Visit note: packaging-machine builder

They drive small double-acting cylinders from single valves and loose tubing, and want a five-station manifold base for our 10 mm wide plug-in 5-port valves. Across the group they would take 20,000 a year.

**The valve, which can't change**
- It stands at 10.5 mm pitch. Ports 3, 2, 1, 4 and 5 run front to back, 7 mm apart.
- It needs two M2 threads on a diagonal, 3.5 mm either side of the centre line and 10.7 mm before and behind port 1.
- Its four-pin plug is 5 mm square and sits 46.8 mm behind port 1. The plug's shoulder is 3.5 mm below the port face.
- It has two 24 V coils of 0.6 W each.

**Air**
- Working pressure is 0.7 MPa, and the supply side is tested at 1.05 MPa. A blocked exhaust can put 0.7 MPa on the exhaust side too.
- Each passage through a station needs at least 7 mm² of free section.
- Ten 6 mm tubes, plus 8 mm supply and exhaust tubes, all enter from the front, to ISO 14743. A thumb must free them with 30 N or less.
- A station without a valve must hold pressure and keep dust out.

**Cabinet**
- The base comes on its own length of 35 x 7.5 mm rail (IEC 60715), but must also go onto a rail already fixed. Flanges are 1 to 1.5 mm thick.
- One cable serves all coils, with their 26-pin round plug and M26x1 coupling.
- Their fitters must be able to extend it to nine stations in the cabinet, with hand tools.
- It must fit within 200 x 120 x 65 mm, without valves. Some hang on cabinet doors, so they ask for 450 g at most.
- Dry air at -10 to 50 °C; the compressed air is filtered.

This is a middle-priced product. The maker builds pneumatic fittings and assembles by hand. There is no labour for adjusting parts on the bench, and no money for separate tooling for each number of stations.

# The design

**One bar or a stack**

Two demands pull hardest: growth from five to nine stations in the cabinet, and no new tooling for each length. A single drilled aluminium bar would be stiff and have no joints. Under five valves it would measure about 52.5 x 95 x 30 mm, or 404 g before drilling, and it could never grow. I choose one moulded block per valve, 10.5 mm wide, between a supply block and an end block. The price is six joints that must hold air.

I measure y backward from the port face and z upward from the rail's underside. A 6 mm push-in fitting needs a body of about 10 mm, so the two outlets of a station go one above the other, at z = 10 and 23. The fittings end 13.3 mm deep, the five valve ports follow from y = 20.7 to 48.7, and the plug sits at 81.5. That gives a block 95 mm deep, with its valve face at z = 33.8.

**What tries to part the blocks**

Supply and exhaust must run through every block. The outlets need not, so each turns up to the valve face inside its own block and loads no joint. Three galleries cross the joint, with 66, 100 and 58 mm² inside their seal lines. With the exhaust blocked, 0.7 MPa on all three pushes with 157 N. I estimate another 85 N to squeeze the gasket.

The rail clamps might hold this together, but their friction is too weak. A clamp pinches the flanges with about 475 N, and two faces at a coefficient of 0.15 hold 143 N against 242 N. Tie rods would hold, but every stack length needs its own set. So each joint gets its own latch: an aluminium draw pin moulded into the left-hand block, and a die-cast forked wedge that slides behind its head from the rear.

The pin sits 13.7 mm above the block's lower edge, and the load acts higher. About that edge the air gives 3.4 N m and the gasket 1.9 N m, so the pin pulls about 390 N. Its 2.6 mm neck has 5.3 mm² and sees 73 MPa, which is modest for an aluminium that yields at about 270 MPa. Nickel plating keeps it from galling on the wedge.

The wedge tapers 1 in 10. To close the gasket alone the pin needs about 138 N, and with greased faces at 0.15 the push is 138 x (0.1 + 0.3), or about 55 N. Friction on both faces exceeds the taper, so it stays put. Drawn back 6 mm, a moulded pawl holds it open.

The flat block faces meet, and so set the squeeze: a 1.5 mm gasket in a 1.2 mm groove gives 20%. Pegs locate the blocks.

**Holding the rail without loading plastic**

Stations only clip on, with a fixed hook in front and a sprung arm behind. The two end feet do the clamping. An M4 screw at 1.4 N m pulls about 1,750 N, and plastic would creep under that. In each foot a bar of high-strength aluminium therefore lies on the rail, and two screws draw jaws of the same metal up under the flanges.

The wiring housing stands over the left foot from y = 20 to 78.6, so the screws go outside it, at 5.8 and 84.7. The long jaws cost leverage: 1,750 x 3.2/17.9 leaves about 310 N at the front, and 1,750 x 3.2/34.1 about 165 N at the rear. Beside its screw hole a front jaw has 6 x 4 mm of metal, and bends with 310 x 14.7/16, or about 285 MPa; the aluminium yields at about 500 MPa. Its M4 thread has 28 mm² in shear and sees about 63 MPa. The rear jaws draw back 2.2 mm, past the 1.7 mm by which they overlap the flange, so the base tilts onto a fixed rail.

**Tubes at 10.5 mm pitch**

Screwed fittings fail here: 10 mm bodies leave 0.5 mm between them, and no spanner fits. I use plain turned aluminium cartridges, each sealed in its bore by an O-ring, and one bent-wire clip per station locks both. Inside, eight teeth stamped from 0.15 mm stainless strip grip the tube. Pressing the nylon collar 0.8 mm lifts them. Tubes enter 14.1 mm at the outlets and 16.1 mm at the 8 mm ports.

In the supply and end blocks the two exhaust galleries lie either side of the supply. A chamber in the top joins them over it, shut by a screwed cover on a nitrile sheet.

**One cable, any number of stations**

Separate wires to each valve would mean rewiring at every extension. Instead each station has the same small board with bought 34-contact stacking connectors. It takes the first two coil lines for its own valve and passes the rest on, moved up by two. The harness has 18 coil wires and two commons, enough for nine stations. With every coil on, the commons share 18 x 25 mA = 450 mA.

The cable receptacle has a 31 mm flange and must clear the foot, so its housing rises to z = 55.6, well above the 39.5 mm supply block. An adapter plate gives it a full face to seal on.

**Making it**

A hundred thousand stations a year justify moulds. The blocks, covers, plate and housing are PBT with 30% glass, with 0.5° draft and cored pockets to keep walls even. The block tools open along the stack, so galleries and joint-face details come straight from the tool.

Latches and the plates that blank unused stations are die-cast. Nut plates are stamped, clamp parts sawn from extruded sections and drilled, and gaskets pressed from nitrile. The rail, screws, O-rings and connectors are bought.

Cartridges are built first. Each station then takes its nuts, cartridges, clip, board and gaskets. The supply block goes on the rail, then each station and its latch, and last the end block. The clamp screws stay a turn loose until the latches have drawn the stack shut. The adapter plate follows; the harness passes through it and the housing, is soldered to the receptacle outside, and the housing closes. Blanking plates go on last.

**Against the brief**

- **Pitch and valve face:** met; at 10.5 mm pitch the ports lie 7 mm apart, the threads 3.5 and 10.7 mm off port 1, and the plug's seal 46.8 mm behind it and 3.5 mm down.
- **Size:** met, within 200 x 120 x 65 mm. The rail is 173 mm long and the height 55.6 mm. The depth is 105 mm, or 111 mm with a latch drawn back.
- **Mass:** not yet shown; I calculate about 446 g against 450 g. With sintered steel clamp bars and jaws, and brass cartridges and draw pins, the base would weigh 530 g. Aluminium saves 45 g on the clamps, 35 g on the cartridges and 6 g on the pins, and boring out the two port plugs saves 2 g: 530 - 45 - 35 - 6 - 2 = 442 g. The 1.8 m of coil leads add about 4 g. Only 4 g is then to spare, so first samples are to be weighed. Aluminium is less stiff than brass, so the guides are pressed in 0.006 mm tighter at the outlets and 0.01 mm at the 8 mm ports; an outlet's guide then holds 105 N at least. The clamp parts cost more than sintered ones. The rail keeps its 1.5 mm wall, because at 1 mm it would bend about three times as far as the usual steel rail.
- **Pressure:** the pins have the strength. The plastic over their anchors carries 390 N on 24.5 mm², or 16 MPa, and its creep at 50 °C must be calculated. Leakage at 1.05 MPa, and the joints and covers with a blocked exhaust, are to be tested.
- **Free section:** met. The narrowest place is where valve port 5 enters its gallery, at about 7.8 mm² against 7 mm².
- **Tubes:** both tube diameters are met. The bodies of the 8 mm ports stand 3 mm proud of the block, which gives 16.1 mm of depth; at 2.8 mm they would give 15.9 mm, 0.1 mm short of the 16 mm that I take as the least depth in ISO 14743. Before release the 16 mm must be checked against the standard, and so must the outlets' 14.1 mm. Grip, and release within 30 N, are to be tested. The teeth are the least certain part, and first samples need a pull test.
- **Unused stations:** two M2 screws at 0.15 N m pull 750 N against about 134 N of air at 1.05 MPa. The nuts press the plastic with 25 MPa, so the pull that remains after creep has to be worked out. Leakage and dust are to be tested.
- **Rail:** met for 1 to 1.5 mm flanges, and for a rail already fixed. On 1 mm the front jaw uses 0.26 mm of its 0.35 mm gap under the bar.
- **Cable:** met, with the 26-pin M26x1 receptacle.
- **Nine stations:** met. The feet then span 155 mm, which fits the supplied rail once the base is slid about 40 mm to the left. With the receptacle that makes 195 mm overall, and one station tool serves every length.
- **Temperature:** to be tested, chiefly for gasket set.
- **Hand assembly:** no joint is meant to need adjusting, but a latch's 1.3 mm of spare travel takes up only 0.13 mm. The tolerances of pin, latch and wall must be added up against that.
- **Price:** not costed; parts, tools and labour at 20,000 a year must be priced before release.

design.py (build123d, millimetres) builds the pieces and their assembly, and ends with product, the parts list, where each made piece names the folder of its shop programs. Its other words: bodies: what moves as one, the first standing still; joins: how the copies of a body hold; joints: a tree, each at 0 in the pose drawn; after: joints that move first; holds_by: the pair that keeps a setting, or hand, or load; stops: copies that meet at the end of a range; followers: pushed along until they touch; order: each copy with the way it comes from, and how far; show: about six seconds of the product at work; comes_out: pulls right out; limbs: a latch, tab or flap that bends as part of its piece; yearly: how many are made in a year; spec: the ratings, loads, sizes and flows of such a product; aside: pushed off its place meanwhile; harnesses: wires and cables with their ends, holds and runs, cut to length; tolerances: datums, sizes and fits that matter, by piece. Part 1 of 2:

FILE: design.py
"""Five-station cassette manifold base for plug-in 5-port solenoid valves.

x runs along the stack, y from the port face backward, z from the rail's underside.
"""
from collections import namedtuple
from math import copysign, cos, radians, sin, tan

from build123d import *


DRAFT, EDGE_R, CORE_R, WALL = 0.5, 0.4, 0.6, 2.3
SLOPE, SNAP_PLAY = tan(radians(DRAFT)), 0.25
PILOT_D, PASS_D, SINK_D, SCREW_L = 2.3, 3.2, 6.1, 9.5  # holes for tapping screws 2.9 x 9.5

# Rail: 35 x 7.5 as IEC 60715 TH35; this aluminium one has a heavier wall than the 1 mm of steel ones, which the clamps take too
RAIL_W, RAIL_H, RAIL_T, RAIL_HAT, RAIL_L, RAIL_X, RAIL_Y = 35, 7.5, 1.5, 28, 173, 1, 37
SLOT_L, SLOT_W, SLOT_PITCH, SLOTS = 8, 5.5, 12.5, 14
RAIL_PLAY = 0.25
RAIL_FRONT, RAIL_BACK = RAIL_Y - RAIL_W / 2 - RAIL_PLAY, RAIL_Y + RAIL_W / 2 + RAIL_PLAY
FLANGE_Z = RAIL_H - RAIL_T
HOOK_L, HOOK_Z, TILT = 3, FLANGE_Z - RAIL_PLAY, tan(radians(10))  # the base tilts on and off about the front flange

# Blocks
STATIONS, PITCH, DEPTH, BASE_Z, NOSE_Y, NOSE_Z = 5, 10.5, 95, 1.3, 13.5, 3.5
STACK = STATIONS * PITCH
FACE_Z, STEP_Y, STEP_Z, BLANK_T, BLANK_L = 33.8, 72.5, 30, 1.2, 74
TOWER_W, TOWER_Z, FOOT_W, FOOT_Z = 16.3, 39.5, 30.3, 19.5
HEEL_Y = (94.9, 92.7)  # the foot's rear face, at its root and its tip
OUTLET_Z, MAIN_Z = (10, 23), (12.5, 28.5)  # ports 4 and 2; ports 3/5 and 1
PEGS, PEG_D, PEG_L, PEG_HOLE_D, PEG_SLOT_L = ((16.2, 4.7), (91.5, 4.2)), 3, 3, 3.15, 3.5
ARM_T, ARM_W, ARM_SLIT, ARM_BARB, ARM_Z = 1.2, 5, 1.5, 0.9, (2.5, 17.5)  # a station's rail catch
# Pockets that keep the walls even, each from y, to y, from z, to z
PAWL_POCKET, REAR_POCKETS = (59.2, 75.7, 3.3, 17.5), ((90.4, 93.2, 7.5, 19), (90.4, 93.2, 20.5, 28.5))
COMMON_POCKETS = (PAWL_POCKET, (77.4, 88.4, 3.3, 17.5), REAR_POCKETS[0])
STATION_POCKETS = ((1.6, 7, 29.6, 32.3), (14, 16.6, 29.8, 32.3), (11.4, 29.2, 15.3, 17.7), (53, 70.7, 30, 32.3),
                   REAR_POCKETS[1], *COMMON_POCKETS)
TOWER_POCKETS = ((11.4, 13.4, 19.2, 21.8), (16.5, 29.2, 17, 20.5), (54, 57.5, 9.5, 17.5), *COMMON_POCKETS)
ATTIC_POCKETS = ((1.5, 6.8, 36.3, 38.3), (70.7, 75.5, 30, 36.5), (79.5, 92.7, 30, 37.2))
END_RISER, SUPPLY_RISER, POCKET_L = (40.2, 43.2, 17, 26.5), (40.2, 43.2, 17, 23), TOWER_W - 1.8

# Valve face: from the front, ports 3, 2, 1, 4 and 5. The valves draw pilot air from 1 and vent it into 3 and 5
VALVE_Y, VALVE_SCREW_DY, VALVE_HOLE_D = 34.7, 21.4, 2.2
VALVE_SCREW_DX = 7
VALVE_SCREWS = [(PITCH / 2 + s * VALVE_SCREW_DX / 2, VALVE_Y + s * VALVE_SCREW_DY / 2) for s in (-1, 1)]
PORT_PITCH, PORT_D, PORT_SEAT_D = 7, 3.6, 5.6
PORT_Y = {number: VALVE_Y + k * PORT_PITCH for k, number in enumerate((3, 2, 1, 4, 5), -2)}
TUNNEL_Z, TUNNEL_W, TUNNEL_H = {4: 12, 2: 21}, 5.4, 2.9
NUT_L, NUT_W, NUT_H, NUT_R, NUT_Z, NUT_PLAY, NUT_RIB = 6.6, 3.5, 2, 0.5, 29.8, 0.1, 0.14
NUT = [(x, s * y) for s in (-1, 1) for x, y in ((-NUT_W / 2, NUT_L / 2), (0.3, NUT_L / 2), (NUT_W / 2, 0.8))[::-s]]
NUT_PLACES = [Pos(x, y, NUT_Z) * Rot(0, 0, turn) for (x, y), turn in zip(VALVE_SCREWS, (0, 180))]
BLANK_HEAD_D, BLANK_SCREW_L, BLANK_SUNK = 3, 5, 0.2
SOCKET_Y, SOCKET_PITCH, SOCKET_WINDOW, SOCKET_SEAT, SOCKET_PLUG = 81.5, 2, 4.6, 6.5, 5

# Joint face: the gasket's centre lines, each LAND from the opening that it seals
LAND, GROOVE_W, GROOVE_H, SEAL_W, SEAL_H, SEAL_CREST, NIB_D = 1.5, 1.1, 1.2, 0.85, 1.5, 0.25, 1.3
Y1, Y2, Y3, Y4, Y5, Y6, Y7 = 15, 26, VALVE_Y - 4, VALVE_Y + 4, VALVE_Y + 10, 51.2, 89
Z1, Z2, Z3, Z4, DUCT_Z = 19, 15.5, 22, 28, (19, 28.5)
NIBS = [(20, Z3), (35, Z2), (48, Z1), *[(y, Z4) for y in (20, 35, 48)], *[(y, z) for y in (62, 82) for z in DUCT_Z],
        (Y1, 25), (Y3, 20), (Y6, 24), (Y7, 24)]

# Push-in cartridges for ISO 14743 tube
Fitting = namedtuple("Fitting", "tube od proud sleeve guide fit bore ring cord length floor")
OUTLET = Fitting(tube=6, od=10, proud=1, sleeve=7.8, guide=9.2, fit=0.026, bore=4.6, ring=6.5, cord=1, length=13.3, floor=13.5)
MAIN = Fitting(tube=8, od=13.4, proud=3, sleeve=9.8, guide=11.8, fit=0.04, bore=6.5, ring=9, cord=1.5, length=13.9, floor=14.4)
COLLAR_OUT, STROKE = 2.4, 0.8
GUIDE_L, SLEEVE_L, NOSE_L, NOSE_T, PLAY = 4.25, 4.55, 1.6, 0.3, 0.2
BARB_AT, BARB, TONGUE_W, SLIT_W = 1.7, 0.3, 2, 0.6
GRIP_T, GRIP_R, GRIP_PLAY, GRIP_END_PLAY, BITE = 0.15, 0.6, 0.05, 0.2, 0.12
TEETH, TOOTH_ANGLE, TOOTH_W, TOOTH_ROOM = 8, 50, 1.5, 2.2
CORD, RING_GROOVE, RING_DEPTH = 1, 1.3, 0.75  # the tube seal's cord; a groove's width and depth, in cords
CLIP_D, CLIP_R, CLIP_Y, CLIP_SLOT, CLIP_DEPTH, CLIP_SUNK = 1, 2, 9, 1.1, 1.2, 0.7
KINK_L, KINK_ANGLE, KINK_ROOM, CLIP_ROOM, PRISE = 2.4, 15, 0.6, 5.9, 3.6
TUBE_SEAL_Y, SHOULDER_Y, TUBE_STOP_Y, RING_Y = 6.9, 10.5, 10.7, 12

# Top covers
COVER_W, COVER_Y, COVER_H, COVER_SCREW_Y, COVER_SEAT = 16, (8, 71), 8.4, (18.5, 60.5), 3
NOTCH_Y, NOTCH_L, NOTCH_DEPTH = (42.5, 21.5), 5, 0.8
SKIRT, SHEET_T, SHEET_INSET, RIM, SILENCER_Y, SILENCER_Z, SUMP_Z = 0.8, 1, 1, 2.8, (15.8, 68.7), 32, 29.5

# Rail clamps: in each foot an aluminium bar lies on the flanges, and each screw draws a jaw up under one of them
FOOT_HOLE_X, FOOT_HOLE_Y, FOOT_HOLE_D = 22.2, (5.8, 84.7), 7.5
CLAMP_W, CLAMP_T, CLAMP_Y, WAIST_T, WAIST_Y, CLAMP_HOLE_D = 10, 5.5, (2.1, 91.5), 2.5, (16, 62), 4.4
BAR_SCREW_Y, FOOT_ROOF_Z, FLOOR_Y = (RAIL_Y - 6, RAIL_Y + 6), 17.5, 58
JAW_TIP_Y, JAW_Z, JAW_HEEL, JAW_GAP, JAW_TRAVEL, TAB_Y, TAB_Z = (22, 52.8), (3.1, 2.7), 3.7, 0.35, 2.2, 95.5, 12

# Latch: a forked wedge behind the head of the left neighbour's draw pin; x counts from the joint
DRAW_Y, DRAW_Z, PIN_D, NECK_D, NECK_X, HEAD_X, HEAD_T, ANCHOR_D, ANCHOR_T = 48.8, 15, 5, 2.6, 2, 4.6, 1.3, 7.5, 1
LATCH_T, LATCH_H, WEDGE_T, TAPER, FORK_L, LATCH_TRAVEL, TAKE_UP, LATCH_PLAY = 2, 7.4, 1.6, 0.1, 2.8, 6, 1.3, 0.15
KNOB_Y, KNOB_T, KNOB_W, KNOB_H = DEPTH + 4, 2, 6, 14
PAWL_Y, PAWL_Z, PAWL_T, PAWL_W, PAWL_H, DETENT = 72.6, 9.4, 1.1, 5, 1.35, 0.55

# Boards and connectors
BOARD_T, BOARD_W, BOARD_Z, BOARD_Y, BOARD_GRIP, FEED_W = 0.8, 5.8, 22.8, (Y6 + LAND, Y7 - LAND), 0.8, 11.5
BUS_Y, BUS_WAYS, BUS_PITCH, BUS_L, BUS_H, BUS_PIN, COILS = 65.5, 17, 1.27, 22, 3.2, 0.4, 18
BOARD_EDGE, BUS_Z, BOARD_PLAY = (PITCH - BOARD_W) / 2, BOARD_Z + BOARD_T / 2, 0.05
FEED_SCREW, FEED_SEAT, FEED_NOTCH_W, FEED_NOTCH_L, PLUG_Y = (-BOARD_EDGE - FEED_W / 2, BUS_Z), 2.5, 3.1, 5, 65.1
FINGER_W, FINGER_T, FINGER_BARB, FINGER_ROOT, FINGER_Z = 10, 0.8, 0.65, 1, BUS_Z + BUS_H / 2 + 0.2

# Connector housing and adapter plate
BOX_L, PLATE_T, BOX_Y, BOX_Z = 32.3, 5.6, (20, 78.6), (20, 55.6)
PLATE_X, BOX_X = -TOWER_W - PLATE_T, -TOWER_W - PLATE_T - BOX_L
BOX_MID = (sum(BOX_Y) / 2, sum(BOX_Z) / 2)
BOX_INSET, BOSS, RAISED_Z, SPIGOT_D, SPIGOT_H, BOX_SEAT, PLATE_FLOOR = 4.7, 3.8, 34, 5.8, 2.5, 5.8, 2.8
BOX_SCREWS = [(BOX_Y[0] + BOX_INSET, BOX_Z[0] + BOX_INSET), (BOX_Y[0] + BOX_INSET, BOX_Z[1] - BOX_INSET),
              (BOX_Y[1] - BOX_INSET, BOX_Z[1] - BOX_INSET), (BOX_Y[1] - BOX_INSET, RAISED_Z)]
PLATE_BOSSES, WIRE_WINDOW = ((28, 33.5), (65.4, 33.5)), (PLUG_Y - 10.8, PLUG_Y + 10.8, 23, 28.5)
PLATE_SCREWS = (*PLATE_BOSSES, (41.7, 26))
SHELL_D, SHELL_L = 26, 13
FLANGE, FLANGE_T, FLANGE_HOLES, BARREL_D, BARREL_L, CUP_L = 31, 2.5, 24.6, 19, 6, 9
CONTACTS = [(r * cos(radians(360 * k / n)), r * sin(radians(360 * k / n)))
            for r, n in ((7.5, 16), (4.4, 8), (1.4, 2)) for k in range(n)]


def rect(u0, u1, v0, v1):
    return [(u0, v0), (u1, v0), (u1, v1), (u0, v1)]


def around(u, v, width, height):
    return rect(u - width / 2, u + width / 2, v - height / 2, v + height / 2)


VALVE_PORTS = [(PITCH / 2, y) for y in PORT_Y.values()]
GALLERY_3, GALLERY_1, GALLERY_5 = rect(Y1, Y2, Z3, Z4), rect(Y3, Y4, Z2, Z4), rect(Y5, Y6, Z1, Z4)
JOINT_LOOPS = [GALLERY_3, GALLERY_1, GALLERY_5, rect(Y6, Y7, *DUCT_Z)]
DUCT = rect(BOARD_Y[0] + BOARD_GRIP, BOARD_Y[1] - BOARD_GRIP, DUCT_Z[0] + LAND, DUCT_Z[1] - LAND)
BAR_PLAN = rect(-CLAMP_W / 2, CLAMP_W / 2, *CLAMP_Y)
CLAMP_ROOM = (FOOT_HOLE_X - CLAMP_W / 2 - 0.4, FOOT_HOLE_X + CLAMP_W / 2 + 0.4)
PAST_ANCHOR, PAST_HEAD = WALL + ANCHOR_T + LAND, HEAD_X + HEAD_T + 0.3 + LAND
PLATE_LOOP = rect(BOX_Y[0] + LAND, BOX_Y[1] - LAND, BOX_Z[0] + LAND, TOWER_Z - LAND)


def box_loop():
    """The housing seal's centre line, which passes inside the four screws."""
    (y0, y1), (z0, z1), n = BOX_Y, BOX_Z, BOX_INSET + BOSS
    return [(y0 + n, z0 + LAND), (y1 - LAND, z0 + LAND), (y1 - LAND, RAISED_Z - BOSS), (y1 - n, RAISED_Z - BOSS),
            (y1 - n, RAISED_Z + BOSS), (y1 - LAND, RAISED_Z + BOSS), (y1 - LAND, z1 - n), (y1 - n, z1 - n),
            (y1 - n, z1 - LAND), (y0 + n, z1 - LAND), (y0 + n, z1 - n), (y0 + LAND, z1 - n),
            (y0 + LAND, z0 + n), (y0 + n, z0 + n)]


# ---- Features

side, level, REAR = Plane.YZ.offset, Plane.XY.offset, Plane.XZ.offset(-DEPTH)


def outline(points, inset=0, radius=CORE_R):
    with BuildSketch() as sketch:
        Polygon(*points, align=None)
        if inset:
            offset(amount=-inset, kind=Kind.INTERSECTION)
        if radius:
            fillet(sketch.vertices(), radius)
    return sketch.sketch


def drafted(points, plane, depth, inset=0, radius=CORE_R):
    """A prism with rounded corners that narrows with the draft as it leaves the plane."""
    with BuildPart() as form:
        extrude(outline(points, inset, 0), depth)
        draft(form.faces().filter_by(Plane.XY, reverse=True), Plane.XY, copysign(DRAFT, depth))
        if radius:
            fillet(form.edges().group_by(Axis.Z)[1], radius)
    return plane * form.part


def turned(profile):
    with BuildPart() as form:
        with BuildSketch(Plane.XZ):
            Polygon(*profile, align=None)
        revolve(axis=Axis.Z)
    return form.part


def pins(places, d, plane, depth):
    """Round drafted pins, d across at the plane."""
    pin = turned([(0, 0), (d / 2, 0), (d / 2 - abs(depth) * SLOPE, depth), (0, depth)])
    return [plane * Pos(*place) * pin for place in places]


def bead(loops, width, plane, height):
    """A seal, or its groove, along closed centre lines."""
    with BuildPart() as form:
        with BuildSketch(plane):
            add([outline(loop, -width / 2, EDGE_R) for loop in loops])
            add([outline(loop, width / 2) for loop in loops], mode=Mode.SUBTRACT)
        extrude(amount=height)
    return form.part


def ties(width, plane, height):
    """Low webs, or their grooves, that make one gasket of the galleries' loops."""
    return [drafted(around((a + b) / 2, (Z3 + Z4) / 2, b - a, width), plane, height, radius=0) for a, b in ((Y2, Y3), (Y4, Y5))]


def cut(forms):
    add(list(forms), mode=Mode.SUBTRACT)


def port(x, z):
    return Pos(x, 0, z) * Rot(-90, 0, 0)


def cartridge_bore(f):
    r, seal = (f.od + PLAY) / 2, f.ring / 2 + RING_DEPTH * f.cord
    return turned([(0, 0), (r + SHOULDER_Y * SLOPE, 0), (r, SHOULDER_Y), (seal + 0.3, SHOULDER_Y),
                   (seal, SHOULDER_Y + 0.6), (seal, f.floor), (0, f.floor)])


def clip_leg(f):
    """From the cartridge's axis to the leg's; the legs pinch the groove."""
    return f.od / 2 - CLIP_DEPTH + CLIP_D / 2 - 0.02


def nut_pocket():
    """A rib at each end grips the nut; the neighbour's face shuts it in."""
    rib_r = 0.4
    with BuildPart() as form:
        extrude(level(NUT_H) * outline(NUT, -NUT_PLAY, 0), -NUT_H - NUT_PLAY)
        with Locations((0, 0, NUT_H / 2)), GridLocations(0, NUT_L + 2 * (NUT_PLAY + rib_r - NUT_RIB), 1, 2):
            Cylinder(rib_r, NUT_L, rotation=(0, 90, 0), mode=Mode.SUBTRACT)
    return form.part


def peg_holes(depth):
    """The round hole, near the bus, locates; the front one is a slot."""
    return [drafted(around(*PEGS[0], PEG_SLOT_L, PEG_HOLE_D), side(0), depth, radius=1.4), *pins(PEGS[1:], PEG_HOLE_D, side(0), depth)]


def from_rear(points, y):
    """A core that enters at the rear face and has this outline where it ends, at y."""
    return drafted(points, REAR, DEPTH - y, (y - DEPTH) * SLOPE, 0.3)


def rail_hook(reach):
    """The lip under the front flange, relieved for the tilt."""
    return [(RAIL_FRONT, HOOK_Z), (RAIL_FRONT + reach, HOOK_Z - reach * TILT), (RAIL_FRONT + reach - (HOOK_Z - BASE_Z) * TILT, BASE_Z)]


def board_grooves(x, depth):
    return drafted(rect(*BOARD_Y, BOARD_Z, BOARD_Z + BOARD_T), side(x), depth, -BOARD_PLAY - abs(depth) * SLOPE, 0.15)


def board_catch():
    """A finger under the duct's roof that clicks in behind the board's stacking socket."""
    low, root, hook, fall = FINGER_Z, FINGER_ROOT, PITCH - BOARD_EDGE, PITCH * SLOPE
    with BuildPart() as finger:
        with BuildSketch(Plane.XZ.offset(-BUS_Y)):
            Polygon((0, low + fall), (hook - 1.8, low), (hook - 0.3, low - FINGER_BARB), (hook, low - FINGER_BARB),
                    (hook, low + FINGER_T), (root, low + FINGER_T + fall), (root, DUCT_Z[1]), (0, DUCT_Z[1]), align=None)
        extrude(amount=FINGER_W / 2, both=True)
    return finger.part


def latch_way():
    """The latch's channel, whose left wall has the wedge's taper, and a wider way in for its stop and rib."""
    x, top, end, step = (WALL - 0.05, HEAD_X + 0.2), DRAW_Z + LATCH_H / 2 + LATCH_PLAY, DRAW_Y - FORK_L - TAKE_UP, PAWL_POCKET[1] - 0.3
    with BuildPart() as way:
        add(from_rear(rect(*x, 2 * DRAW_Z - top, top), end))
        split(bisect_by=Plane((HEAD_X - WEDGE_T, DRAW_Y, 0), z_dir=(1, TAPER, 0)))
    return [way.part, from_rear(rect(x[0] - LATCH_PLAY, x[1] + LATCH_T, PAWL_Z, top + (step - end) * SLOPE + 0.02), step)]


def latch_pawl(plane, depth):
    """A finger that holds the latch open with 3 N and stops it there; it rests unbent."""
    root, top, tip = PAWL_POCKET[0] - 0.5, PAWL_Z + PAWL_H, PAWL_Y + 2
    return drafted([(root, PAWL_Z), (root, PAWL_Z - PAWL_T), (tip, PAWL_Z - PAWL_T), (tip, PAWL_Z), (PAWL_Y + DETENT + 0.3, top),
                    (PAWL_Y + DETENT, top), (PAWL_Y, top - DETENT), (PAWL_Y, PAWL_Z)], plane, depth, radius=0.15)


# ---- Station block

def station_underside():
    """A fixed hook for the rail's front flange and a sprung arm for the rear one; 8 N under the block's rear end unclip it."""
    seat, (tip, root), back, crest = RAIL_H + PITCH * SLOPE, ARM_Z, RAIL_BACK + ARM_T, FLANGE_Z + 0.15 - ARM_BARB
    return drafted([(0, -1), (DEPTH + 1, -1), (DEPTH + 1, BASE_Z), (back + ARM_SLIT, BASE_Z), (back + ARM_SLIT, root), (back, root),
                    (back, tip), (back - ARM_T / 2, tip), (RAIL_BACK - ARM_BARB, crest - 0.3), (RAIL_BACK - ARM_BARB, crest),
                    (RAIL_BACK, crest + ARM_BARB), (RAIL_BACK, root), (RAIL_BACK - ARM_SLIT, root), (RAIL_BACK - ARM_SLIT, seat),
                    (RAIL_FRONT, seat), *rail_hook(1.6), (NOSE_Y, BASE_Z), (-NOSE_Y, 2 * NOSE_Z - BASE_Z)],
                   side(PITCH), -PITCH, radius=0.2)


def station_front_cores():
    """Ports 2 and 4 reach the valve face inside the block, so that only the galleries push the joints apart."""
    cores, floor = [], Plane.XZ.offset(-OUTLET.length)
    for z, (number, way_z) in zip(OUTLET_Z, TUNNEL_Z.items()):
        reach = PORT_Y[number] + PORT_D / 2 - OUTLET.length
        cores += [port(PITCH / 2, z) * cartridge_bore(OUTLET), *pins([(PITCH / 2, z)], OUTLET.bore, floor, -2),
                  drafted(around(PITCH / 2, z, PITCH + 2, 4.6), Plane.XZ, -SHOULDER_Y),
                  drafted(around(PITCH / 2, way_z, TUNNEL_W, TUNNEL_H), floor, -reach, radius=1.1)]
    return cores


def station_top_cores():
    face = level(FACE_Z)
    return [*[pins([mouth], PORT_D, face, TUNNEL_Z.get(number, Z4 - LAND - 1) - FACE_Z)[0] for number, mouth in zip(PORT_Y, VALVE_PORTS)],
            *pins(VALVE_PORTS, PORT_SEAT_D, face, -GROOVE_H),
            drafted(around(PITCH / 2, VALVE_Y, GROOVE_W, 4 * PORT_PITCH), face, -GROOVE_H, radius=0),
            *pins(VALVE_SCREWS, VALVE_HOLE_D, face, NUT_Z - 0.5 - FACE_Z),
            drafted(around(PITCH / 2, CLIP_Y, PITCH + 2, CLIP_SLOT + 0.4), face, -3),
            drafted(around(PITCH / 2, CLIP_Y + PRISE / 2, 4, PRISE), face, -3),  # a blade gets under the clip here
            drafted(around(PITCH / 2, SOCKET_Y, SOCKET_SEAT, SOCKET_SEAT), level(STEP_Z), -GROOVE_H),
            drafted(around(PITCH / 2, SOCKET_Y, SOCKET_WINDOW, SOCKET_WINDOW), level(STEP_Z), -2 * LAND - 0.5)]


def clip_groove(x, way):
    groove = rect(CLIP_Y - CLIP_SLOT / 2, CLIP_Y + CLIP_SLOT / 2, OUTLET_Z[0] - CLIP_ROOM, FACE_Z + 1)
    return drafted(groove, side(x), way * (PITCH / 2 - clip_leg(OUTLET) + CLIP_SLOT / 2 + KINK_ROOM), radius=0.3)


def station_left_cores():
    beside_arm = rect(RAIL_BACK - ARM_SLIT, RAIL_BACK + ARM_T + ARM_SLIT, BASE_Z, ARM_Z[1])
    return [*peg_holes(PITCH - WALL), clip_groove(0, 1), drafted(DUCT, side(0), PITCH), NUT_PLACES[0] * nut_pocket(),
            board_grooves(0, PITCH - BOARD_EDGE + SNAP_PLAY), drafted(beside_arm, side(0), PITCH - ARM_W, -0.1, 0.3), pin_hole()]


def pin_hole():
    return pins([(DRAW_Y, DRAW_Z)], PIN_D + 0.4, side(0), HEAD_X + HEAD_T + 0.3)[0]


def draw_pin_at(x):
    return side(x) * Pos(DRAW_Y, DRAW_Z) * make_draw_pin()


def male_face(x):
    """Gasket groove, locating pegs and the bed of the moulded-in draw pin."""
    cut([bead(JOINT_LOOPS, GROOVE_W, side(x), -GROOVE_H), *ties(GROOVE_W, side(x), -GROOVE_H), draw_pin_at(x)])
    peg = turned([(0, 0), (PEG_D / 2, 0), (PEG_D / 2 - 0.03, PEG_L - 0.6), (PEG_D / 2 - 0.4, PEG_L), (0, PEG_L)])
    add([side(x) * Pos(*place) * peg for place in PEGS])


def make_station_block():
    with BuildPart() as block:
        with BuildSketch(side(0)):
            Polygon((0, 0), (DEPTH, 0), (DEPTH, STEP_Z), (STEP_Y + 0.1, STEP_Z), (STEP_Y, FACE_Z), (0, FACE_Z), align=None)
        extrude(amount=PITCH)
        cut([station_underside()])
        cut(drafted(loop, side(PITCH), -PITCH, LAND) for loop in (GALLERY_3, GALLERY_1, GALLERY_5))
        cut(drafted(rect(*pocket), side(PITCH), WALL - PITCH) for pocket in STATION_POCKETS)
        cut([drafted(rect(*PAWL_POCKET[:2], PAWL_Z - 3, PAWL_Z + 3), side(PITCH), -PITCH)])
        cut([clip_groove(PITCH, -1), NUT_PLACES[1] * nut_pocket(), *station_left_cores()])
        cut(station_front_cores() + station_top_cores() + latch_way())
        add([board_catch(), latch_pawl(side(0), PAWL_W)])
        male_face(PITCH)
    return block.part


def make_blanking_plate():
    """Shuts a station at full pressure until a valve takes its place; its tail plugs the socket and gives a grip."""
    tail, leg, end = STEP_Z + SEAL_H - GROOVE_H - FACE_Z, BLANK_L - BLANK_T, SOCKET_Y + SOCKET_PLUG / 2
    with BuildPart() as plate:
        with BuildSketch(side(0.1)):
            Polygon((0, 0), (leg - 0.1, 0), (leg, tail), (end, tail), (end, tail + BLANK_T), (BLANK_L + 0.1, tail + BLANK_T),
                    (BLANK_L, BLANK_T), (0.8, BLANK_T), (0, BLANK_T - 0.8), align=None)
        extrude(amount=PITCH - 0.2)
        add(drafted(around(PITCH / 2, SOCKET_Y, SOCKET_PLUG, SOCKET_PLUG), level(tail), -GROOVE_H))
        chamfer(plate.edges().group_by(Axis.Z)[0], 0.3)
        with Locations(*[(x, y, BLANK_T) for x, y in VALVE_SCREWS]):
            Hole(BLANK_HEAD_D / 2 + 0.05, 2 * BLANK_SUNK - 0.05)
            with Locations((0, 0, 0.05 - 2 * BLANK_SUNK)):
                CounterSinkHole(VALVE_HOLE_D / 2, BLANK_HEAD_D / 2 + 0.05, counter_sink_angle=90)
        cut(drafted(around(x, y, 1.4, 2), level(BLANK_T), -2 * BLANK_SUNK, radius=0) for x, (_, y) in zip((0, PITCH), VALVE_SCREWS))
    return plate.part


def make_valve_nut():
    """A screw at 0.15 N m draws it against 15 mm2 of a 2 mm roof, which the valve or plate backs."""
    with BuildPart() as nut:
        extrude(outline(NUT, radius=NUT_R), NUT_H)
        Hole(1)  # M2
    return nut.part


def make_draw_pin():
    """Carries 240 N with 7 bar in gallery 1, and 400 N with 7 bar in all three, so that the rail carries none."""
    r, neck, anchor, tip = PIN_D / 2, NECK_D / 2, ANCHOR_D / 2, HEAD_X + HEAD_T
    return turned([(0, -WALL - ANCHOR_T), (anchor, -WALL - ANCHOR_T), (anchor, -WALL), (r, -WALL), (r, NECK_X), (neck, NECK_X),
                   (neck, HEAD_X), (r, HEAD_X), (r, tip - EDGE_R), (r - EDGE_R, tip), (0, tip)])


def make_latch():
    """Greased and pushed in with about 55 N, it draws the joint's faces together and locks itself; a blade behind the knob draws it back."""
    tip, top, low, heel = DRAW_Y - FORK_L, DRAW_Z + LATCH_H / 2, DRAW_Z - LATCH_H / 2, PAWL_Z + LATCH_PLAY
    stop, notch, bump, guide = PAWL_Y - LATCH_TRAVEL, heel + PAWL_H, DETENT + LATCH_PLAY, PAWL_POCKET[1] + 0.7
    with BuildPart() as latch:
        with BuildSketch(side(HEAD_X)):
            Polygon((tip, top), (tip, low), (stop - 4.5, low), (stop - 1, heel), (stop, heel), (stop, notch), (stop + 0.9, notch),
                    (stop + 0.9 + bump, notch - bump), (stop + 0.9 + 3 * bump, notch), (guide, notch), (guide, heel), (KNOB_Y, heel),
                    (KNOB_Y, top + (KNOB_Y - tip) * SLOPE), align=None)
            with Locations((tip, DRAW_Z)):
                SlotCenterToCenter(2 * (FORK_L + TAKE_UP), NECK_D + 2 * LATCH_PLAY, mode=Mode.SUBTRACT)
        extrude(amount=-LATCH_T)
        split(bisect_by=Plane((HEAD_X - WEDGE_T, DRAW_Y, 0), z_dir=(1, TAPER, 0)))
        split(bisect_by=Plane((HEAD_X, tip + 0.6, 0), z_dir=(-2, 1, 0)))
        add(drafted(around(KNOB_Y, DRAW_Z, KNOB_T, KNOB_H), side(HEAD_X - LATCH_T), KNOB_W))
        add(drafted(rect(guide, KNOB_Y, DRAW_Z - LATCH_T / 2, DRAW_Z + LATCH_T / 2), side(HEAD_X), LATCH_T))
    return latch.part


# ---- Supply and end blocks, drawn with the foot toward +x

def tower_front_cores(past_pin):
    """Port 1 leads past gallery 3 to gallery 1; port 3/5 leads past the draw pin to gallery 5."""
    floor = Plane.XZ.offset(-MAIN.length)
    return [*[port(TOWER_W / 2, z) * cartridge_bore(MAIN) for z in MAIN_Z],
            *pins([(TOWER_W / 2 + 2.2, MAIN_Z[1] - 1.2)], 5.8, floor, MAIN.length - Y4 + LAND + 0.4),
            drafted(around(TOWER_W / 2, MAIN_Z[0], 9.4, 4.6), floor, MAIN.length - Y5 + LAND, radius=1.8),
            drafted(rect(past_pin, TOWER_W / 2 + 4.5, MAIN_Z[0] - 2.2, MAIN_Z[0] + 2.2), floor, MAIN.length - PORT_Y[5], radius=1.8)]


def tower_top_cores(past_pin, bosses=()):
    """The silencer pocket, which joins both exhaust galleries; the clip's way; screw holes."""
    mid, inner = TOWER_W / 2, TOWER_W - RIM
    with BuildPart() as pocket:
        add(drafted(rect(RIM, inner, *SILENCER_Y), level(TOWER_Z), SUMP_Z - TOWER_Z))
        cut([drafted(rect(0, TOWER_W, 0, Y4), level(SUMP_Z), SILENCER_Z - SUMP_Z)])
        cut([drafted(rect(mid - 2.9, mid + 2.9, COVER_SCREW_Y[0] - 6, COVER_SCREW_Y[0] + 3), level(SUMP_Z), 11, radius=2.5),
             *pins([(mid, COVER_SCREW_Y[1])], 6, level(SUMP_Z), 11)])
        cut(drafted(rect(mid - 1, TOWER_W, y - 2.9, y + 4), level(SUMP_Z), z + 2.9 - SUMP_Z) for y, z in bosses)
        for x0, x1, y0, y1, z in ((RIM + 0.2, mid - 3.1, Y1, Y2, Z4 - LAND - 1), (past_pin - 0.2, inner - 0.2, Y5, Y6, MAIN_Z[0] - 1)):
            add(drafted(rect(x0, x1, y0 + LAND + 0.2, y1 - LAND - 0.2), level(SILENCER_Z), z - SILENCER_Z))
    foot_holes = [(FOOT_HOLE_X, y) for y in FOOT_HOLE_Y]
    return [pocket.part, *pins([(mid, y) for y in COVER_SCREW_Y], PILOT_D, level(TOWER_Z), SILENCER_Z - TOWER_Z),
            drafted(around(mid, CLIP_Y + 1.2, 2 * clip_leg(MAIN), 3.6), level(TOWER_Z), -3),
            *[drafted(around(mid + s * clip_leg(MAIN), CLIP_Y + 0.3, 2.7, 2.2), level(TOWER_Z),
                      MAIN_Z[0] - CLIP_ROOM - TOWER_Z) for s in (-1, 1)],
            *pins(foot_holes, FOOT_HOLE_D + 2 * SLOPE * (TOWER_Z - FOOT_Z), level(TOWER_Z), FOOT_ROOF_Z - TOWER_Z)]


def tower_bottom_cores():
    """The clamp's room, the rail's seat and pockets."""
    roof, drop, bosses = level(FOOT_ROOF_Z), RAIL_H + WAIST_T - FOOT_ROOF_Z, [(FOOT_HOLE_X, y) for y in BAR_SCREW_Y]
    with BuildPart() as room:
        add(drafted(rect(*CLAMP_ROOM, CLAMP_Y[0] - 0.4, FLOOR_Y), level(0), FOOT_ROOF_Z, radius=0.3))
        cut(pins(bosses, 6.2, roof, drop) + [drafted(around(*at, CLAMP_W + 3, 1.6), roof, drop) for at in bosses])
    return [room.part, *pins(bosses, PILOT_D, level(RAIL_H), SCREW_L + 0.6),
            drafted(rect(3, FOOT_HOLE_X, RAIL_FRONT - 0.3, RAIL_BACK + 0.3), level(0), RAIL_H, radius=0.2),
            *[drafted(rect(PEG_L + 1.2, POCKET_L, *y), level(0), 5.9) for y in ((11.6, 17.6), (89.8, 93.4))],
            *[drafted(around(TOWER_W / 2 + s * 5.6, 3.8, 2.6, 4.4), level(0), sum(MAIN_Z) / 2 + 1) for s in (-1, 1)]]


def jaw_way():
    """The clamp goes in here, and its rear jaw slides on the floor."""
    return from_rear(rect(*CLAMP_ROOM, JAW_Z[1] - 0.15, FOOT_ROOF_Z), FLOOR_Y - 1)


def tower(past_pin, bosses=()):
    with BuildPart() as block:
        with BuildSketch(level(BASE_Z)):
            Polygon((TOWER_W - 2, 0), (FOOT_W, 0), (FOOT_W, HEEL_Y[1]), (TOWER_W - 2, HEEL_Y[0]), align=None)
        extrude(amount=FOOT_Z)
        split(bisect_by=Plane((TOWER_W, 0, FOOT_Z), z_dir=(SLOPE, 0, 1)), keep=Keep.BOTTOM)
        fillet([edge for edge in block.edges() if edge.center().X > TOWER_W and edge.center().Z > NOSE_Z], EDGE_R)
        with BuildPart():
            with BuildSketch(level(BASE_Z)):
                Rectangle(TOWER_W, DEPTH, align=Align.MIN)
            fillet(extrude(amount=TOWER_Z - BASE_Z).edges().filter_by_position(Axis.Z, NOSE_Z, TOWER_Z), EDGE_R)
        with BuildSketch(side(0)):
            Polygon((0, BASE_Z), (NOSE_Y, BASE_Z), (0, NOSE_Z), align=None)
            Polygon((RAIL_BACK + HOOK_L, BASE_Z), (RAIL_BACK, HOOK_Z), (RAIL_BACK, RAIL_H), (RAIL_FRONT, RAIL_H), *rail_hook(HOOK_L), align=None)
        extrude(amount=FOOT_W, mode=Mode.SUBTRACT)
        cut(drafted(loop, side(0), POCKET_L, LAND) for loop in (GALLERY_1, GALLERY_5))
        cut([drafted(GALLERY_3, side(0), 6, LAND), drafted(rect(Y2, Y3, Z3 - 1, Z4), side(0), 6, LAND)])
        cut(drafted(points, side(0), POCKET_L) for points in (DUCT, *[rect(*pocket) for pocket in TOWER_POCKETS]))
        cut([*tower_front_cores(past_pin), *tower_top_cores(past_pin, bosses), *tower_bottom_cores(), jaw_way()])
    return block.part


def supply_left_cores():
    face = side(-TOWER_W)
    return [drafted(rect(*REAR_POCKETS[1]), face, 4), drafted(rect(*WIRE_WINDOW), face, WALL + 2),
            *pins(PLATE_SCREWS, PILOT_D, face, SCREW_L - PLATE_FLOOR + 0.8),
            *[drafted(rect(*pocket), face, POCKET_L) for pocket in ATTIC_POCKETS]]


def supply_rear_cores():
    """For the screw whose shank lies in the feed board's notch and keeps the board in when the bus is unplugged."""
    return pins([FEED_SCREW], SINK_D, REAR, FEED_SEAT) + pins([FEED_SCREW], PILOT_D, REAR, DEPTH - BOARD_Y[1] + LAND)


def make_supply_block():
    with BuildPart() as block:
        add(tower(PAST_ANCHOR, PLATE_BOSSES).mirror(Plane.YZ))
        cut([drafted(rect(*SUPPLY_RISER), side(0), -POCKET_L), drafted(rect(*END_RISER), side(0), -7),
             drafted(rect(*REAR_POCKETS[1]), side(0), -4)])
        cut([board_grooves(0, -BOARD_EDGE - FEED_W), *supply_left_cores(), *supply_rear_cores()])
        male_face(0)
    return block.part


def behind_pawl():
    return drafted(rect(PAWL_W, POCKET_L, *PAWL_POCKET[:2]), level(0), PAWL_Z + 3, -0.15)


def make_end_block():
    with BuildPart() as block:
        add(tower(PAST_HEAD))
        cut(drafted(rect(*pocket), side(0), POCKET_L) for pocket in (END_RISER, REAR_POCKETS[1], *ATTIC_POCKETS))
        add(latch_pawl(side(PAWL_W), -PAWL_W))
        cut([*latch_way(), pin_hole(), *peg_holes(PEG_L + 0.3), behind_pawl()])
        cut(port(TOWER_W / 2, z) * turned([(0, 0), (MAIN.od / 2 + EDGE_R, 0), (MAIN.od / 2, EDGE_R), (0, EDGE_R)]) for z in MAIN_Z)
    return block.part


NOTCH = [(COVER_W / 2 - deep, s * (NOTCH_L / 2 - deep)) for s, deep in ((-1, 0), (-1, NOTCH_DEPTH), (1, NOTCH_DEPTH), (1, 0))]
COVER_BOX = rect(-COVER_W / 2, COVER_W / 2, *COVER_Y)
COVER = [*COVER_BOX[:2], *[(x, NOTCH_Y[1] + y) for x, y in NOTCH], *COVER_BOX[2:], *[(-x, NOTCH_Y[0] - y) for x, y in NOTCH]]
COVER_SCREWS = [(0, y) for y in COVER_SCREW_Y]
COVER_VENT = rect(-3, 3, COVER_SCREW_Y[0] + 5, COVER_SCREW_Y[1] - 5)


def cover_sinks():
    return pins(COVER_SCREWS, SINK_D, level(COVER_H), COVER_SEAT - COVER_H)


def make_top_cover():
    """Its walls press the seal all round the silencer pocket; the skirt sets the squeeze."""
    half, nose = TOWER_W / 2 - RIM, (COVER_Y[0] + WALL, SILENCER_Y[0] - WALL)
    with BuildPart() as cover:
        add(drafted(COVER, level(0), COVER_H, radius=0.5))
        fillet(cover.edges().group_by(Axis.Z)[-1], 0.3)
        cut(drafted(rect(-half, half, *y), level(0), COVER_H - 2) for y in (nose, SILENCER_Y))
        add(pins(COVER_SCREWS, SINK_D + 2.6, level(COVER_H - 2), 2 - COVER_H))
        cut([drafted(COVER, level(0), SKIRT, SKIRT)])
        cut(cover_sinks() + pins(COVER_SCREWS, PASS_D, level(0), COVER_SEAT))
    return cover.part


def make_cover_seal():
    with BuildPart() as seal:
        with BuildSketch():
            add(outline(COVER, SHEET_INSET))
            add(outline(COVER_VENT), mode=Mode.SUBTRACT)
            with Locations(*COVER_SCREWS):
                Circle(PASS_D / 2, mode=Mode.SUBTRACT)
        extrude(amount=SHEET_T)
    return seal.part


# ---- Rail and clamps

RAIL_HALF = [(RAIL_HAT / 2, 0), (RAIL_HAT / 2, FLANGE_Z), (RAIL_W / 2, FLANGE_Z), (RAIL_W / 2, RAIL_H),
             (RAIL_HAT / 2 - RAIL_T, RAIL_H), (RAIL_HAT / 2 - RAIL_T, RAIL_T)]
RAIL_SECTION = RAIL_HALF + [(-y, z) for y, z in reversed(RAIL_HALF)]


def make_rail():
    with BuildPart() as rail:
        with BuildSketch(Plane.YZ):
            Polygon(*RAIL_SECTION, align=None)
        extrude(amount=RAIL_L / 2, both=True)
        with BuildSketch(), GridLocations(SLOT_PITCH, 0, SLOTS, 1):
            SlotOverall(SLOT_L, SLOT_W)
        extrude(amount=RAIL_T, mode=Mode.SUBTRACT)
    return rail.part


def clamp_holes():
    """In plan: the front screw's hole, the rear screw's slot, and the holes that fix the bar in the foot."""
    with BuildSketch() as holes:
        with Locations((0, FOOT_HOLE_Y[0])):
            Circle(CLAMP_HOLE_D / 2)
        with Locations((0, FOOT_HOLE_Y[1] + JAW_TRAVEL / 2)):
            SlotOverall(4 + JAW_TRAVEL, CLAMP_HOLE_D, rotation=90)
        with Locations(*[(0, y) for y in BAR_SCREW_Y]):
            Circle(PASS_D / 2)
    return holes.sketch


def make_rail_clamp():
    """Screw heads and jaw heels bear on this bar, so that no plastic is under preload.

    At 1.4 N m the jaws pinch flanges of 1 to 1.5 mm with 300 and 165 N, and nothing is bent beyond 300 MPa.
    """
    with BuildPart() as clamp:
        extrude(level(RAIL_H) * outline(BAR_PLAN), CLAMP_T)
        extrude(side(0) * outline(rect(*WAIST_Y, RAIL_H + WAIST_T, FOOT_Z), radius=1), CLAMP_W, both=True, mode=Mode.SUBTRACT)
        extrude(clamp_holes(), FOOT_Z, mode=Mode.SUBTRACT)
    return clamp.part


def jaw_outline(rear):
    """A strap from its toe, under the flange, to its heel beyond the screw. The rear one ends in a tab that draws it off the rail."""
    s, tip, screw, base, top = 1 if rear else -1, JAW_TIP_Y[rear], FOOT_HOLE_Y[rear], JAW_Z[rear], RAIL_H - JAW_GAP
    heel = screw + s * JAW_HEEL
    tab = [(heel + 0.5, top), (TAB_Y - 2, top), (TAB_Y - 2, TAB_Z), (TAB_Y, TAB_Z), (TAB_Y, base)]
    end = tab if rear else [(heel, base + JAW_HEEL * TILT), (screw, base)]
    points = [(tip + 3 * s, base), (tip, FLANGE_Z - 1.6), (tip, FLANGE_Z - 0.3), (tip + 0.5 * s, FLANGE_Z), (tip + 4 * s, FLANGE_Z),
              (screw - 6 * s, top), (heel - 1.5 * s, top), (heel - s, RAIL_H), (heel, RAIL_H), *end]
    return side(0) * outline(points[::-s], radius=0.2)


def make_jaw(rear):
    with BuildPart() as jaw:
        extrude(jaw_outline(rear), CLAMP_W / 2, both=True)
        with Locations((0, FOOT_HOLE_Y[rear], RAIL_H)):
            Hole(2)  # M4
    return jaw.part


# ---- Push-in cartridges

def cartridge_tail(f):
    """Clip groove, shoulder and O-ring groove, shared by bodies and plugs."""
    r, land = f.od / 2, f.ring / 2 + RING_DEPTH * f.cord - PLAY / 2
    groove = lambda top, root, y, width: [(top, y - width / 2), (root, y - width / 2), (root, y + width / 2), (top, y + width / 2)]
    return [*groove(r, r - CLIP_DEPTH, CLIP_Y, CLIP_SLOT), (r, SHOULDER_Y), (land, SHOULDER_Y),
            *groove(land, f.ring / 2, RING_Y, RING_GROOVE * f.cord), (land, f.length)]


def body_mouth(f):
    """The guide is pressed in flush, which leaves the gripper's rim free to roll on its seat; behind is the room that the teeth swing in."""
    seat, room = GUIDE_L + GRIP_T + GRIP_END_PLAY - f.proud, f.sleeve / 2 + 0.3
    return [(f.guide / 2 + 0.1, -f.proud), (f.guide / 2, 0.3 - f.proud), (f.guide / 2, seat), (room, seat),
            (room, seat + TOOTH_ROOM), ((f.tube + PLAY) / 2, seat + TOOTH_ROOM)]


def tube_seal_bore(f):
    return f.tube - 0.5


def make_cartridge_body(f):
    way, groove = (f.tube + PLAY) / 2, tube_seal_bore(f) / 2 + CORD
    y0, y1 = TUBE_SEAL_Y - RING_GROOVE / 2, TUBE_SEAL_Y + RING_GROOVE / 2
    return turned([(f.od / 2, -f.proud), *cartridge_tail(f), (f.bore / 2, f.length), (f.bore / 2, TUBE_STOP_Y),
                   (way, TUBE_STOP_Y), (way, y1), (groove, y1), (groove, y0), (way, y0), *reversed(body_mouth(f))])


def guide_sizes(f):
    """Outside (a press fit), the collar's bore, and the bore that the collar's barb runs in."""
    return f.guide + f.fit, f.sleeve + PLAY, f.sleeve + 2 * BARB + 0.1


def make_guide(f):
    outer, bore, wide = (d / 2 for d in guide_sizes(f))
    return turned([(bore, 0), (outer, 0), (outer, GUIDE_L - 0.3), (outer - 0.1, GUIDE_L), (wide, GUIDE_L),
                   (wide, BARB_AT), (bore, BARB_AT)])


def make_collar(f):
    """Two barbed tongues snap through the guide; the nose beyond them is a closed ring, which the teeth can't fold in."""
    r, bore, sleeve, tip = f.od / 2, (f.tube + PLAY) / 2, f.sleeve / 2, BARB_AT + 3 * BARB
    with BuildPart() as collar:
        add(turned([(sleeve - BARB, BARB_AT), (sleeve + BARB, BARB_AT), (sleeve + BARB, BARB_AT + BARB), (sleeve - 0.1, tip)]))
        Box(f.od, TONGUE_W + SLIT_W, f.od, mode=Mode.INTERSECT)
        add(turned([(bore, -COLLAR_OUT), (r, -COLLAR_OUT), (r, -STROKE), (sleeve, -STROKE), (sleeve, tip),
                    (sleeve - 0.2, SLEEVE_L - NOSE_L), (bore + NOSE_T, SLEEVE_L), (bore, SLEEVE_L)]))
        fillet(collar.edges().group_by(Axis.Z)[0].sort_by(SortBy.LENGTH)[-1], CORE_R)
        with BuildSketch(Plane.YZ):
            Polygon(*rect(-TONGUE_W / 2 - SLIT_W, TONGUE_W / 2 + SLIT_W, -STROKE, tip + SLIT_W), align=None)
            Polygon(*rect(-TONGUE_W / 2, TONGUE_W / 2, -STROKE, tip), align=None, mode=Mode.SUBTRACT)
        extrude(amount=r, both=True, mode=Mode.SUBTRACT)
    return collar.part


def tooth_sizes(f):
    """Radius of a tooth's root, and the lengths of its bend and its blade."""
    root, angle = f.sleeve / 2 + 0.3, radians(TOOTH_ANGLE)
    bend, blade = angle * (GRIP_R + GRIP_T / 2), (root - (GRIP_R + GRIP_T) * sin(angle) - f.tube / 2 + BITE) / cos(angle)
    return root, bend, blade


def at_tooth(k, x, y):
    angle = radians(360 * (k + 0.5) / TEETH)
    return x * cos(angle) - y * sin(angle), x * sin(angle) + y * cos(angle)


def make_gripper(f):
    """Its teeth are struts that a pull drives into the tube. The rim is their spring: it rolls as the tube or the collar lifts them."""
    root, _, blade = tooth_sizes(f)
    with BuildPart() as tooth:
        with BuildSketch(side(root)):
            Rectangle(TOOTH_W, GRIP_T, align=(Align.CENTER, Align.MIN))
        knuckle = Axis((root, 0, GRIP_R + GRIP_T), (0, 1, 0))
        revolve(axis=knuckle, revolution_arc=TOOTH_ANGLE)
        flat = outline(rect(root - blade, root, -TOOTH_W / 2, TOOTH_W / 2), radius=0)
        extrude(flat.rotate(knuckle, TOOTH_ANGLE), GRIP_T)
    with BuildPart() as gripper:
        with BuildSketch():
            Circle((f.guide - GRIP_PLAY) / 2)
            Polygon(*[at_tooth(k, root, s * TOOTH_W / 2) for k in range(TEETH) for s in (-1, 1)], align=None, mode=Mode.SUBTRACT)
        extrude(amount=GRIP_T)
        with PolarLocations(0, TEETH, 180 / TEETH):
            add(tooth.part)
    return gripper.part


def make_port_plug():
    """Bored from behind to save weight."""
    r, hollow, floor = MAIN.od / 2, MAIN.bore / 2, 3
    return turned([(0, 0), (r, 0), *cartridge_tail(MAIN), (hollow, MAIN.length), (hollow, floor), (0, floor)])


def clip_drop(f, top, ports):
    """From the clip's bridge to the knee, where each leg turns in under the lower cartridge."""
    return top - CLIP_SUNK - ports[0] + clip_leg(f) * tan(radians(KINK_ANGLE / 2))


OUTLET_DROP, MAIN_DROP = clip_drop(OUTLET, FACE_Z, OUTLET_Z), clip_drop(MAIN, TOWER_Z, MAIN_Z)


def clip_corners(f, drop):
    x, dx, dz = clip_leg(f), KINK_L * sin(radians(KINK_ANGLE)), KINK_L * cos(radians(KINK_ANGLE))
    leg = [(x, 0), (x, -drop), (x - dx, -drop - dz), (x, -drop - 2 * dz)]
    return [(-x, z) for x, z in reversed(leg)] + leg


def make_clip(f, drop):
    with BuildPart() as clip:
        with BuildLine(Plane.XZ):
            wire = FilletPolyline(*clip_corners(f, drop), radius=CLIP_R)
        with BuildSketch(Plane(wire @ 0, z_dir=wire % 0)):
            Circle(CLIP_D / 2)
        sweep()
    return clip.part


# ---- Connector housing

def housing_left_cores():
    end = side(-BOX_L)
    return [*pins(BOX_SCREWS, SINK_D + 0.3, end, BOX_L - BOX_SEAT), *pins([BOX_MID], BARREL_D + 0.4, end, WALL),
            *pins(around(*BOX_MID, FLANGE_HOLES, FLANGE_HOLES), PILOT_D, end, SCREW_L - FLANGE_T + 0.8)]


def make_housing():
    with BuildPart() as housing:
        add(drafted(rect(*BOX_Y, *BOX_Z), side(0), -BOX_L, radius=0.7))
        fillet(housing.edges().group_by(Axis.X)[0], 0.3)
        cut([drafted(box_loop(), side(0), WALL - BOX_L, WALL - LAND, 1.2)])
        add([drafted(around(y, z, 6, 7.8), side(WALL - BOX_L), SCREW_L - WALL, radius=1)
             for y, z in around(*BOX_MID, FLANGE_HOLES, FLANGE_HOLES + 1.8)])
        cut(pins(BOX_SCREWS, SPIGOT_D + 0.3, side(0), -SPIGOT_H - 0.1) + pins(BOX_SCREWS, PASS_D + 0.2, side(0), -BOX_SEAT))
        cut(housing_left_cores())
    return housing.part


def plate_right_cores():
    return [bead([PLATE_LOOP], GROOVE_W, side(PLATE_T), -GROOVE_H), drafted(rect(*WIRE_WINDOW), side(PLATE_T), -PLATE_T),
            *pins(PLATE_SCREWS, PASS_D + 0.1, side(PLATE_T), -PLATE_FLOOR)]


def make_adapter_plate():
    with BuildPart() as plate:
        add(drafted(rect(*BOX_Y, *BOX_Z), side(0), PLATE_T, radius=0.7))
        fillet(plate.edges().group_by(Axis.X)[-1], 0.5)
        cut([drafted(box_loop(), side(0), PLATE_T - PLATE_FLOOR, LAND), bead([box_loop()], GROOVE_W, side(0), GROOVE_H)])
        add(pins(BOX_SCREWS, SPIGOT_D, side(0), -SPIGOT_H))
        cut(pins(BOX_SCREWS, PILOT_D, side(-SPIGOT_H), SCREW_L - BOX_SEAT + SPIGOT_H + 0.6) + plate_right_cores())
    return plate.part


# ---- Seals and boards

def gasket(loops, nibs):
    """50 Shore A, tapering to a narrow crest. Nibs wedge it in its groove."""
    with BuildPart() as seal:
        add(bead(loops, SEAL_W, level(0), SEAL_H))
        for crest in seal.faces().group_by(Axis.Z)[-1]:
            chamfer(crest.edges(), (SEAL_W - SEAL_CREST) / 2, SEAL_H / 2, reference=crest)
        with BuildSketch(), Locations(*nibs):
            Circle(NIB_D / 2)
        extrude(amount=SEAL_H / 2)
    return seal.part


def mid_sides(loop):
    return [((y0 + y1) / 2, (z0 + z1) / 2) for (y0, z0), (y1, z1) in zip(loop, loop[1:] + loop[:1])]


def make_joint_gasket():
    """About 85 N closes a joint."""
    with BuildPart() as seal:
        add([gasket(JOINT_LOOPS, NIBS), *ties(SEAL_W, level(0), SEAL_H / 2)])
    return seal.part


def make_port_gasket():
    r, lean = PORT_SEAT_D / 2 + 0.05, (SEAL_W - SEAL_CREST) / 2
    with BuildPart() as seal:
        with GridLocations(0, PORT_PITCH, 1, len(PORT_Y) - 1):
            Box(SEAL_W, PORT_PITCH - 2 * r + SEAL_W, SEAL_H / 2, align=(Align.CENTER, Align.CENTER, Align.MIN))
        ring = turned([(r - SEAL_W, 0), (r, 0), (r, SEAL_H / 2), (r - lean, SEAL_H), (r - SEAL_W + lean, SEAL_H), (r - SEAL_W, SEAL_H / 2)])
        with GridLocations(0, PORT_PITCH, 1, len(PORT_Y)):
            add(ring)
    return seal.part


def make_housing_gasket():
    return gasket([box_loop()], mid_sides(box_loop()))


def make_plate_gasket():
    return gasket([PLATE_LOOP], mid_sides(PLATE_LOOP))


def make_socket_gasket():
    return bead([around(0, 0, SOCKET_SEAT - 0.8, SOCKET_SEAT - 0.8)], 1, level(0), SEAL_H)


def board_outline(width, notched=False):
    """The origin lies under the stacking socket, on the board's right edge."""
    front, back = BOARD_Y[0] + BOARD_PLAY - BUS_Y, BOARD_Y[1] - BOARD_PLAY - BUS_Y
    flank = ((FEED_NOTCH_W / 2, back), (FEED_NOTCH_W / 2, back - FEED_NOTCH_L + 1), (0.6, back - FEED_NOTCH_L))
    notch = [(s * x - width / 2, y) for s in (1, -1) for x, y in flank[::s]]
    return [(-width, front), (0, front), (0, back), *notch * notched, (-width, back)]


def make_board(width, notched=False):
    with BuildPart() as board:
        with BuildSketch():
            Polygon(*board_outline(width, notched), align=None)
        extrude(amount=BOARD_T)
    return board.part

# ---- Bought parts

def make_stacking_connector(body, contact):
    """It straddles a board's edge at x = 0; contact is the pins' length, or minus the holes' depth."""
    with BuildPart() as connector:
        with BuildSketch(side(0)):
            Rectangle(BUS_L, BUS_H)
        extrude(amount=body)
        with BuildSketch(side(0)), GridLocations(BUS_PITCH, BOARD_T + BUS_PIN, BUS_WAYS, 2):
            Rectangle(BUS_PIN, BUS_PIN)
        extrude(amount=-1.6)
        with BuildSketch(side(body)), GridLocations(BUS_PITCH, BUS_PITCH, BUS_WAYS, 2):
            Rectangle(BUS_PIN, BUS_PIN)
        extrude(amount=contact, mode=Mode.ADD if contact > 0 else Mode.SUBTRACT)
    return connector.part


def make_valve_socket():
    with BuildPart() as socket:
        with BuildSketch():
            Rectangle(4, 4.4)
        extrude(amount=2.8)
        with BuildSketch(level(0.3)), GridLocations(SOCKET_PITCH, SOCKET_PITCH, 2, 2):
            Rectangle(0.6, 0.6)
        extrude(amount=3, mode=Mode.SUBTRACT)
    return socket.part


def make_receptacle():
    with BuildPart() as receptacle:
        with BuildSketch():
            RectangleRounded(FLANGE, FLANGE, 3)
            with GridLocations(FLANGE_HOLES, FLANGE_HOLES, 2, 2):
                Circle(PASS_D / 2, mode=Mode.SUBTRACT)
        extrude(amount=-FLANGE_T)
        add(turned([(0, BARREL_L), (BARREL_D / 2, BARREL_L), (BARREL_D / 2, 0), (SHELL_D / 2, 0), (SHELL_D / 2, -SHELL_L),
                    (SHELL_D / 2 - 2, -SHELL_L), (SHELL_D / 2 - 2, -3), (0, -3)]))
        cut([turned(rect(10.5, 12.5, -1.15, 0))])
        with BuildSketch(level(CUP_L)), Locations(*CONTACTS):
            Circle(0.5)
        extrude(amount=3 - CUP_L - SHELL_L)
    return receptacle.part


def make_o_ring(bore, cord=CORD):
    with BuildPart() as ring:
        Torus((bore + cord) / 2, cord / 2)
    return ring.part


def make_tapping_screw():
    with BuildPart() as screw:
        add(turned([(0, -SCREW_L), (0.3, -SCREW_L), (1.45, -7.2), (1.45, 0), (2.75, 0), (2.75, 1.4), (1.8, 2.4), (0, 2.4)]))
        with BuildSketch(level(1)):
            Rectangle(3, 0.7)
            Rectangle(0.7, 3)
        extrude(amount=2, mode=Mode.SUBTRACT)
    return screw.part


def make_clamp_screw():
    with BuildPart() as screw:
        add(turned([(0, -10), (1.55, -10), (2, -9.5), (2, 0), (3.5, 0), (3.5, 2.5), (3.2, 2.8), (0, 2.8)]))
        with BuildSketch(level(0.6)):
            RegularPolygon(1.25, 6, major_radius=False)
        extrude(amount=3, mode=Mode.SUBTRACT)
    return screw.part
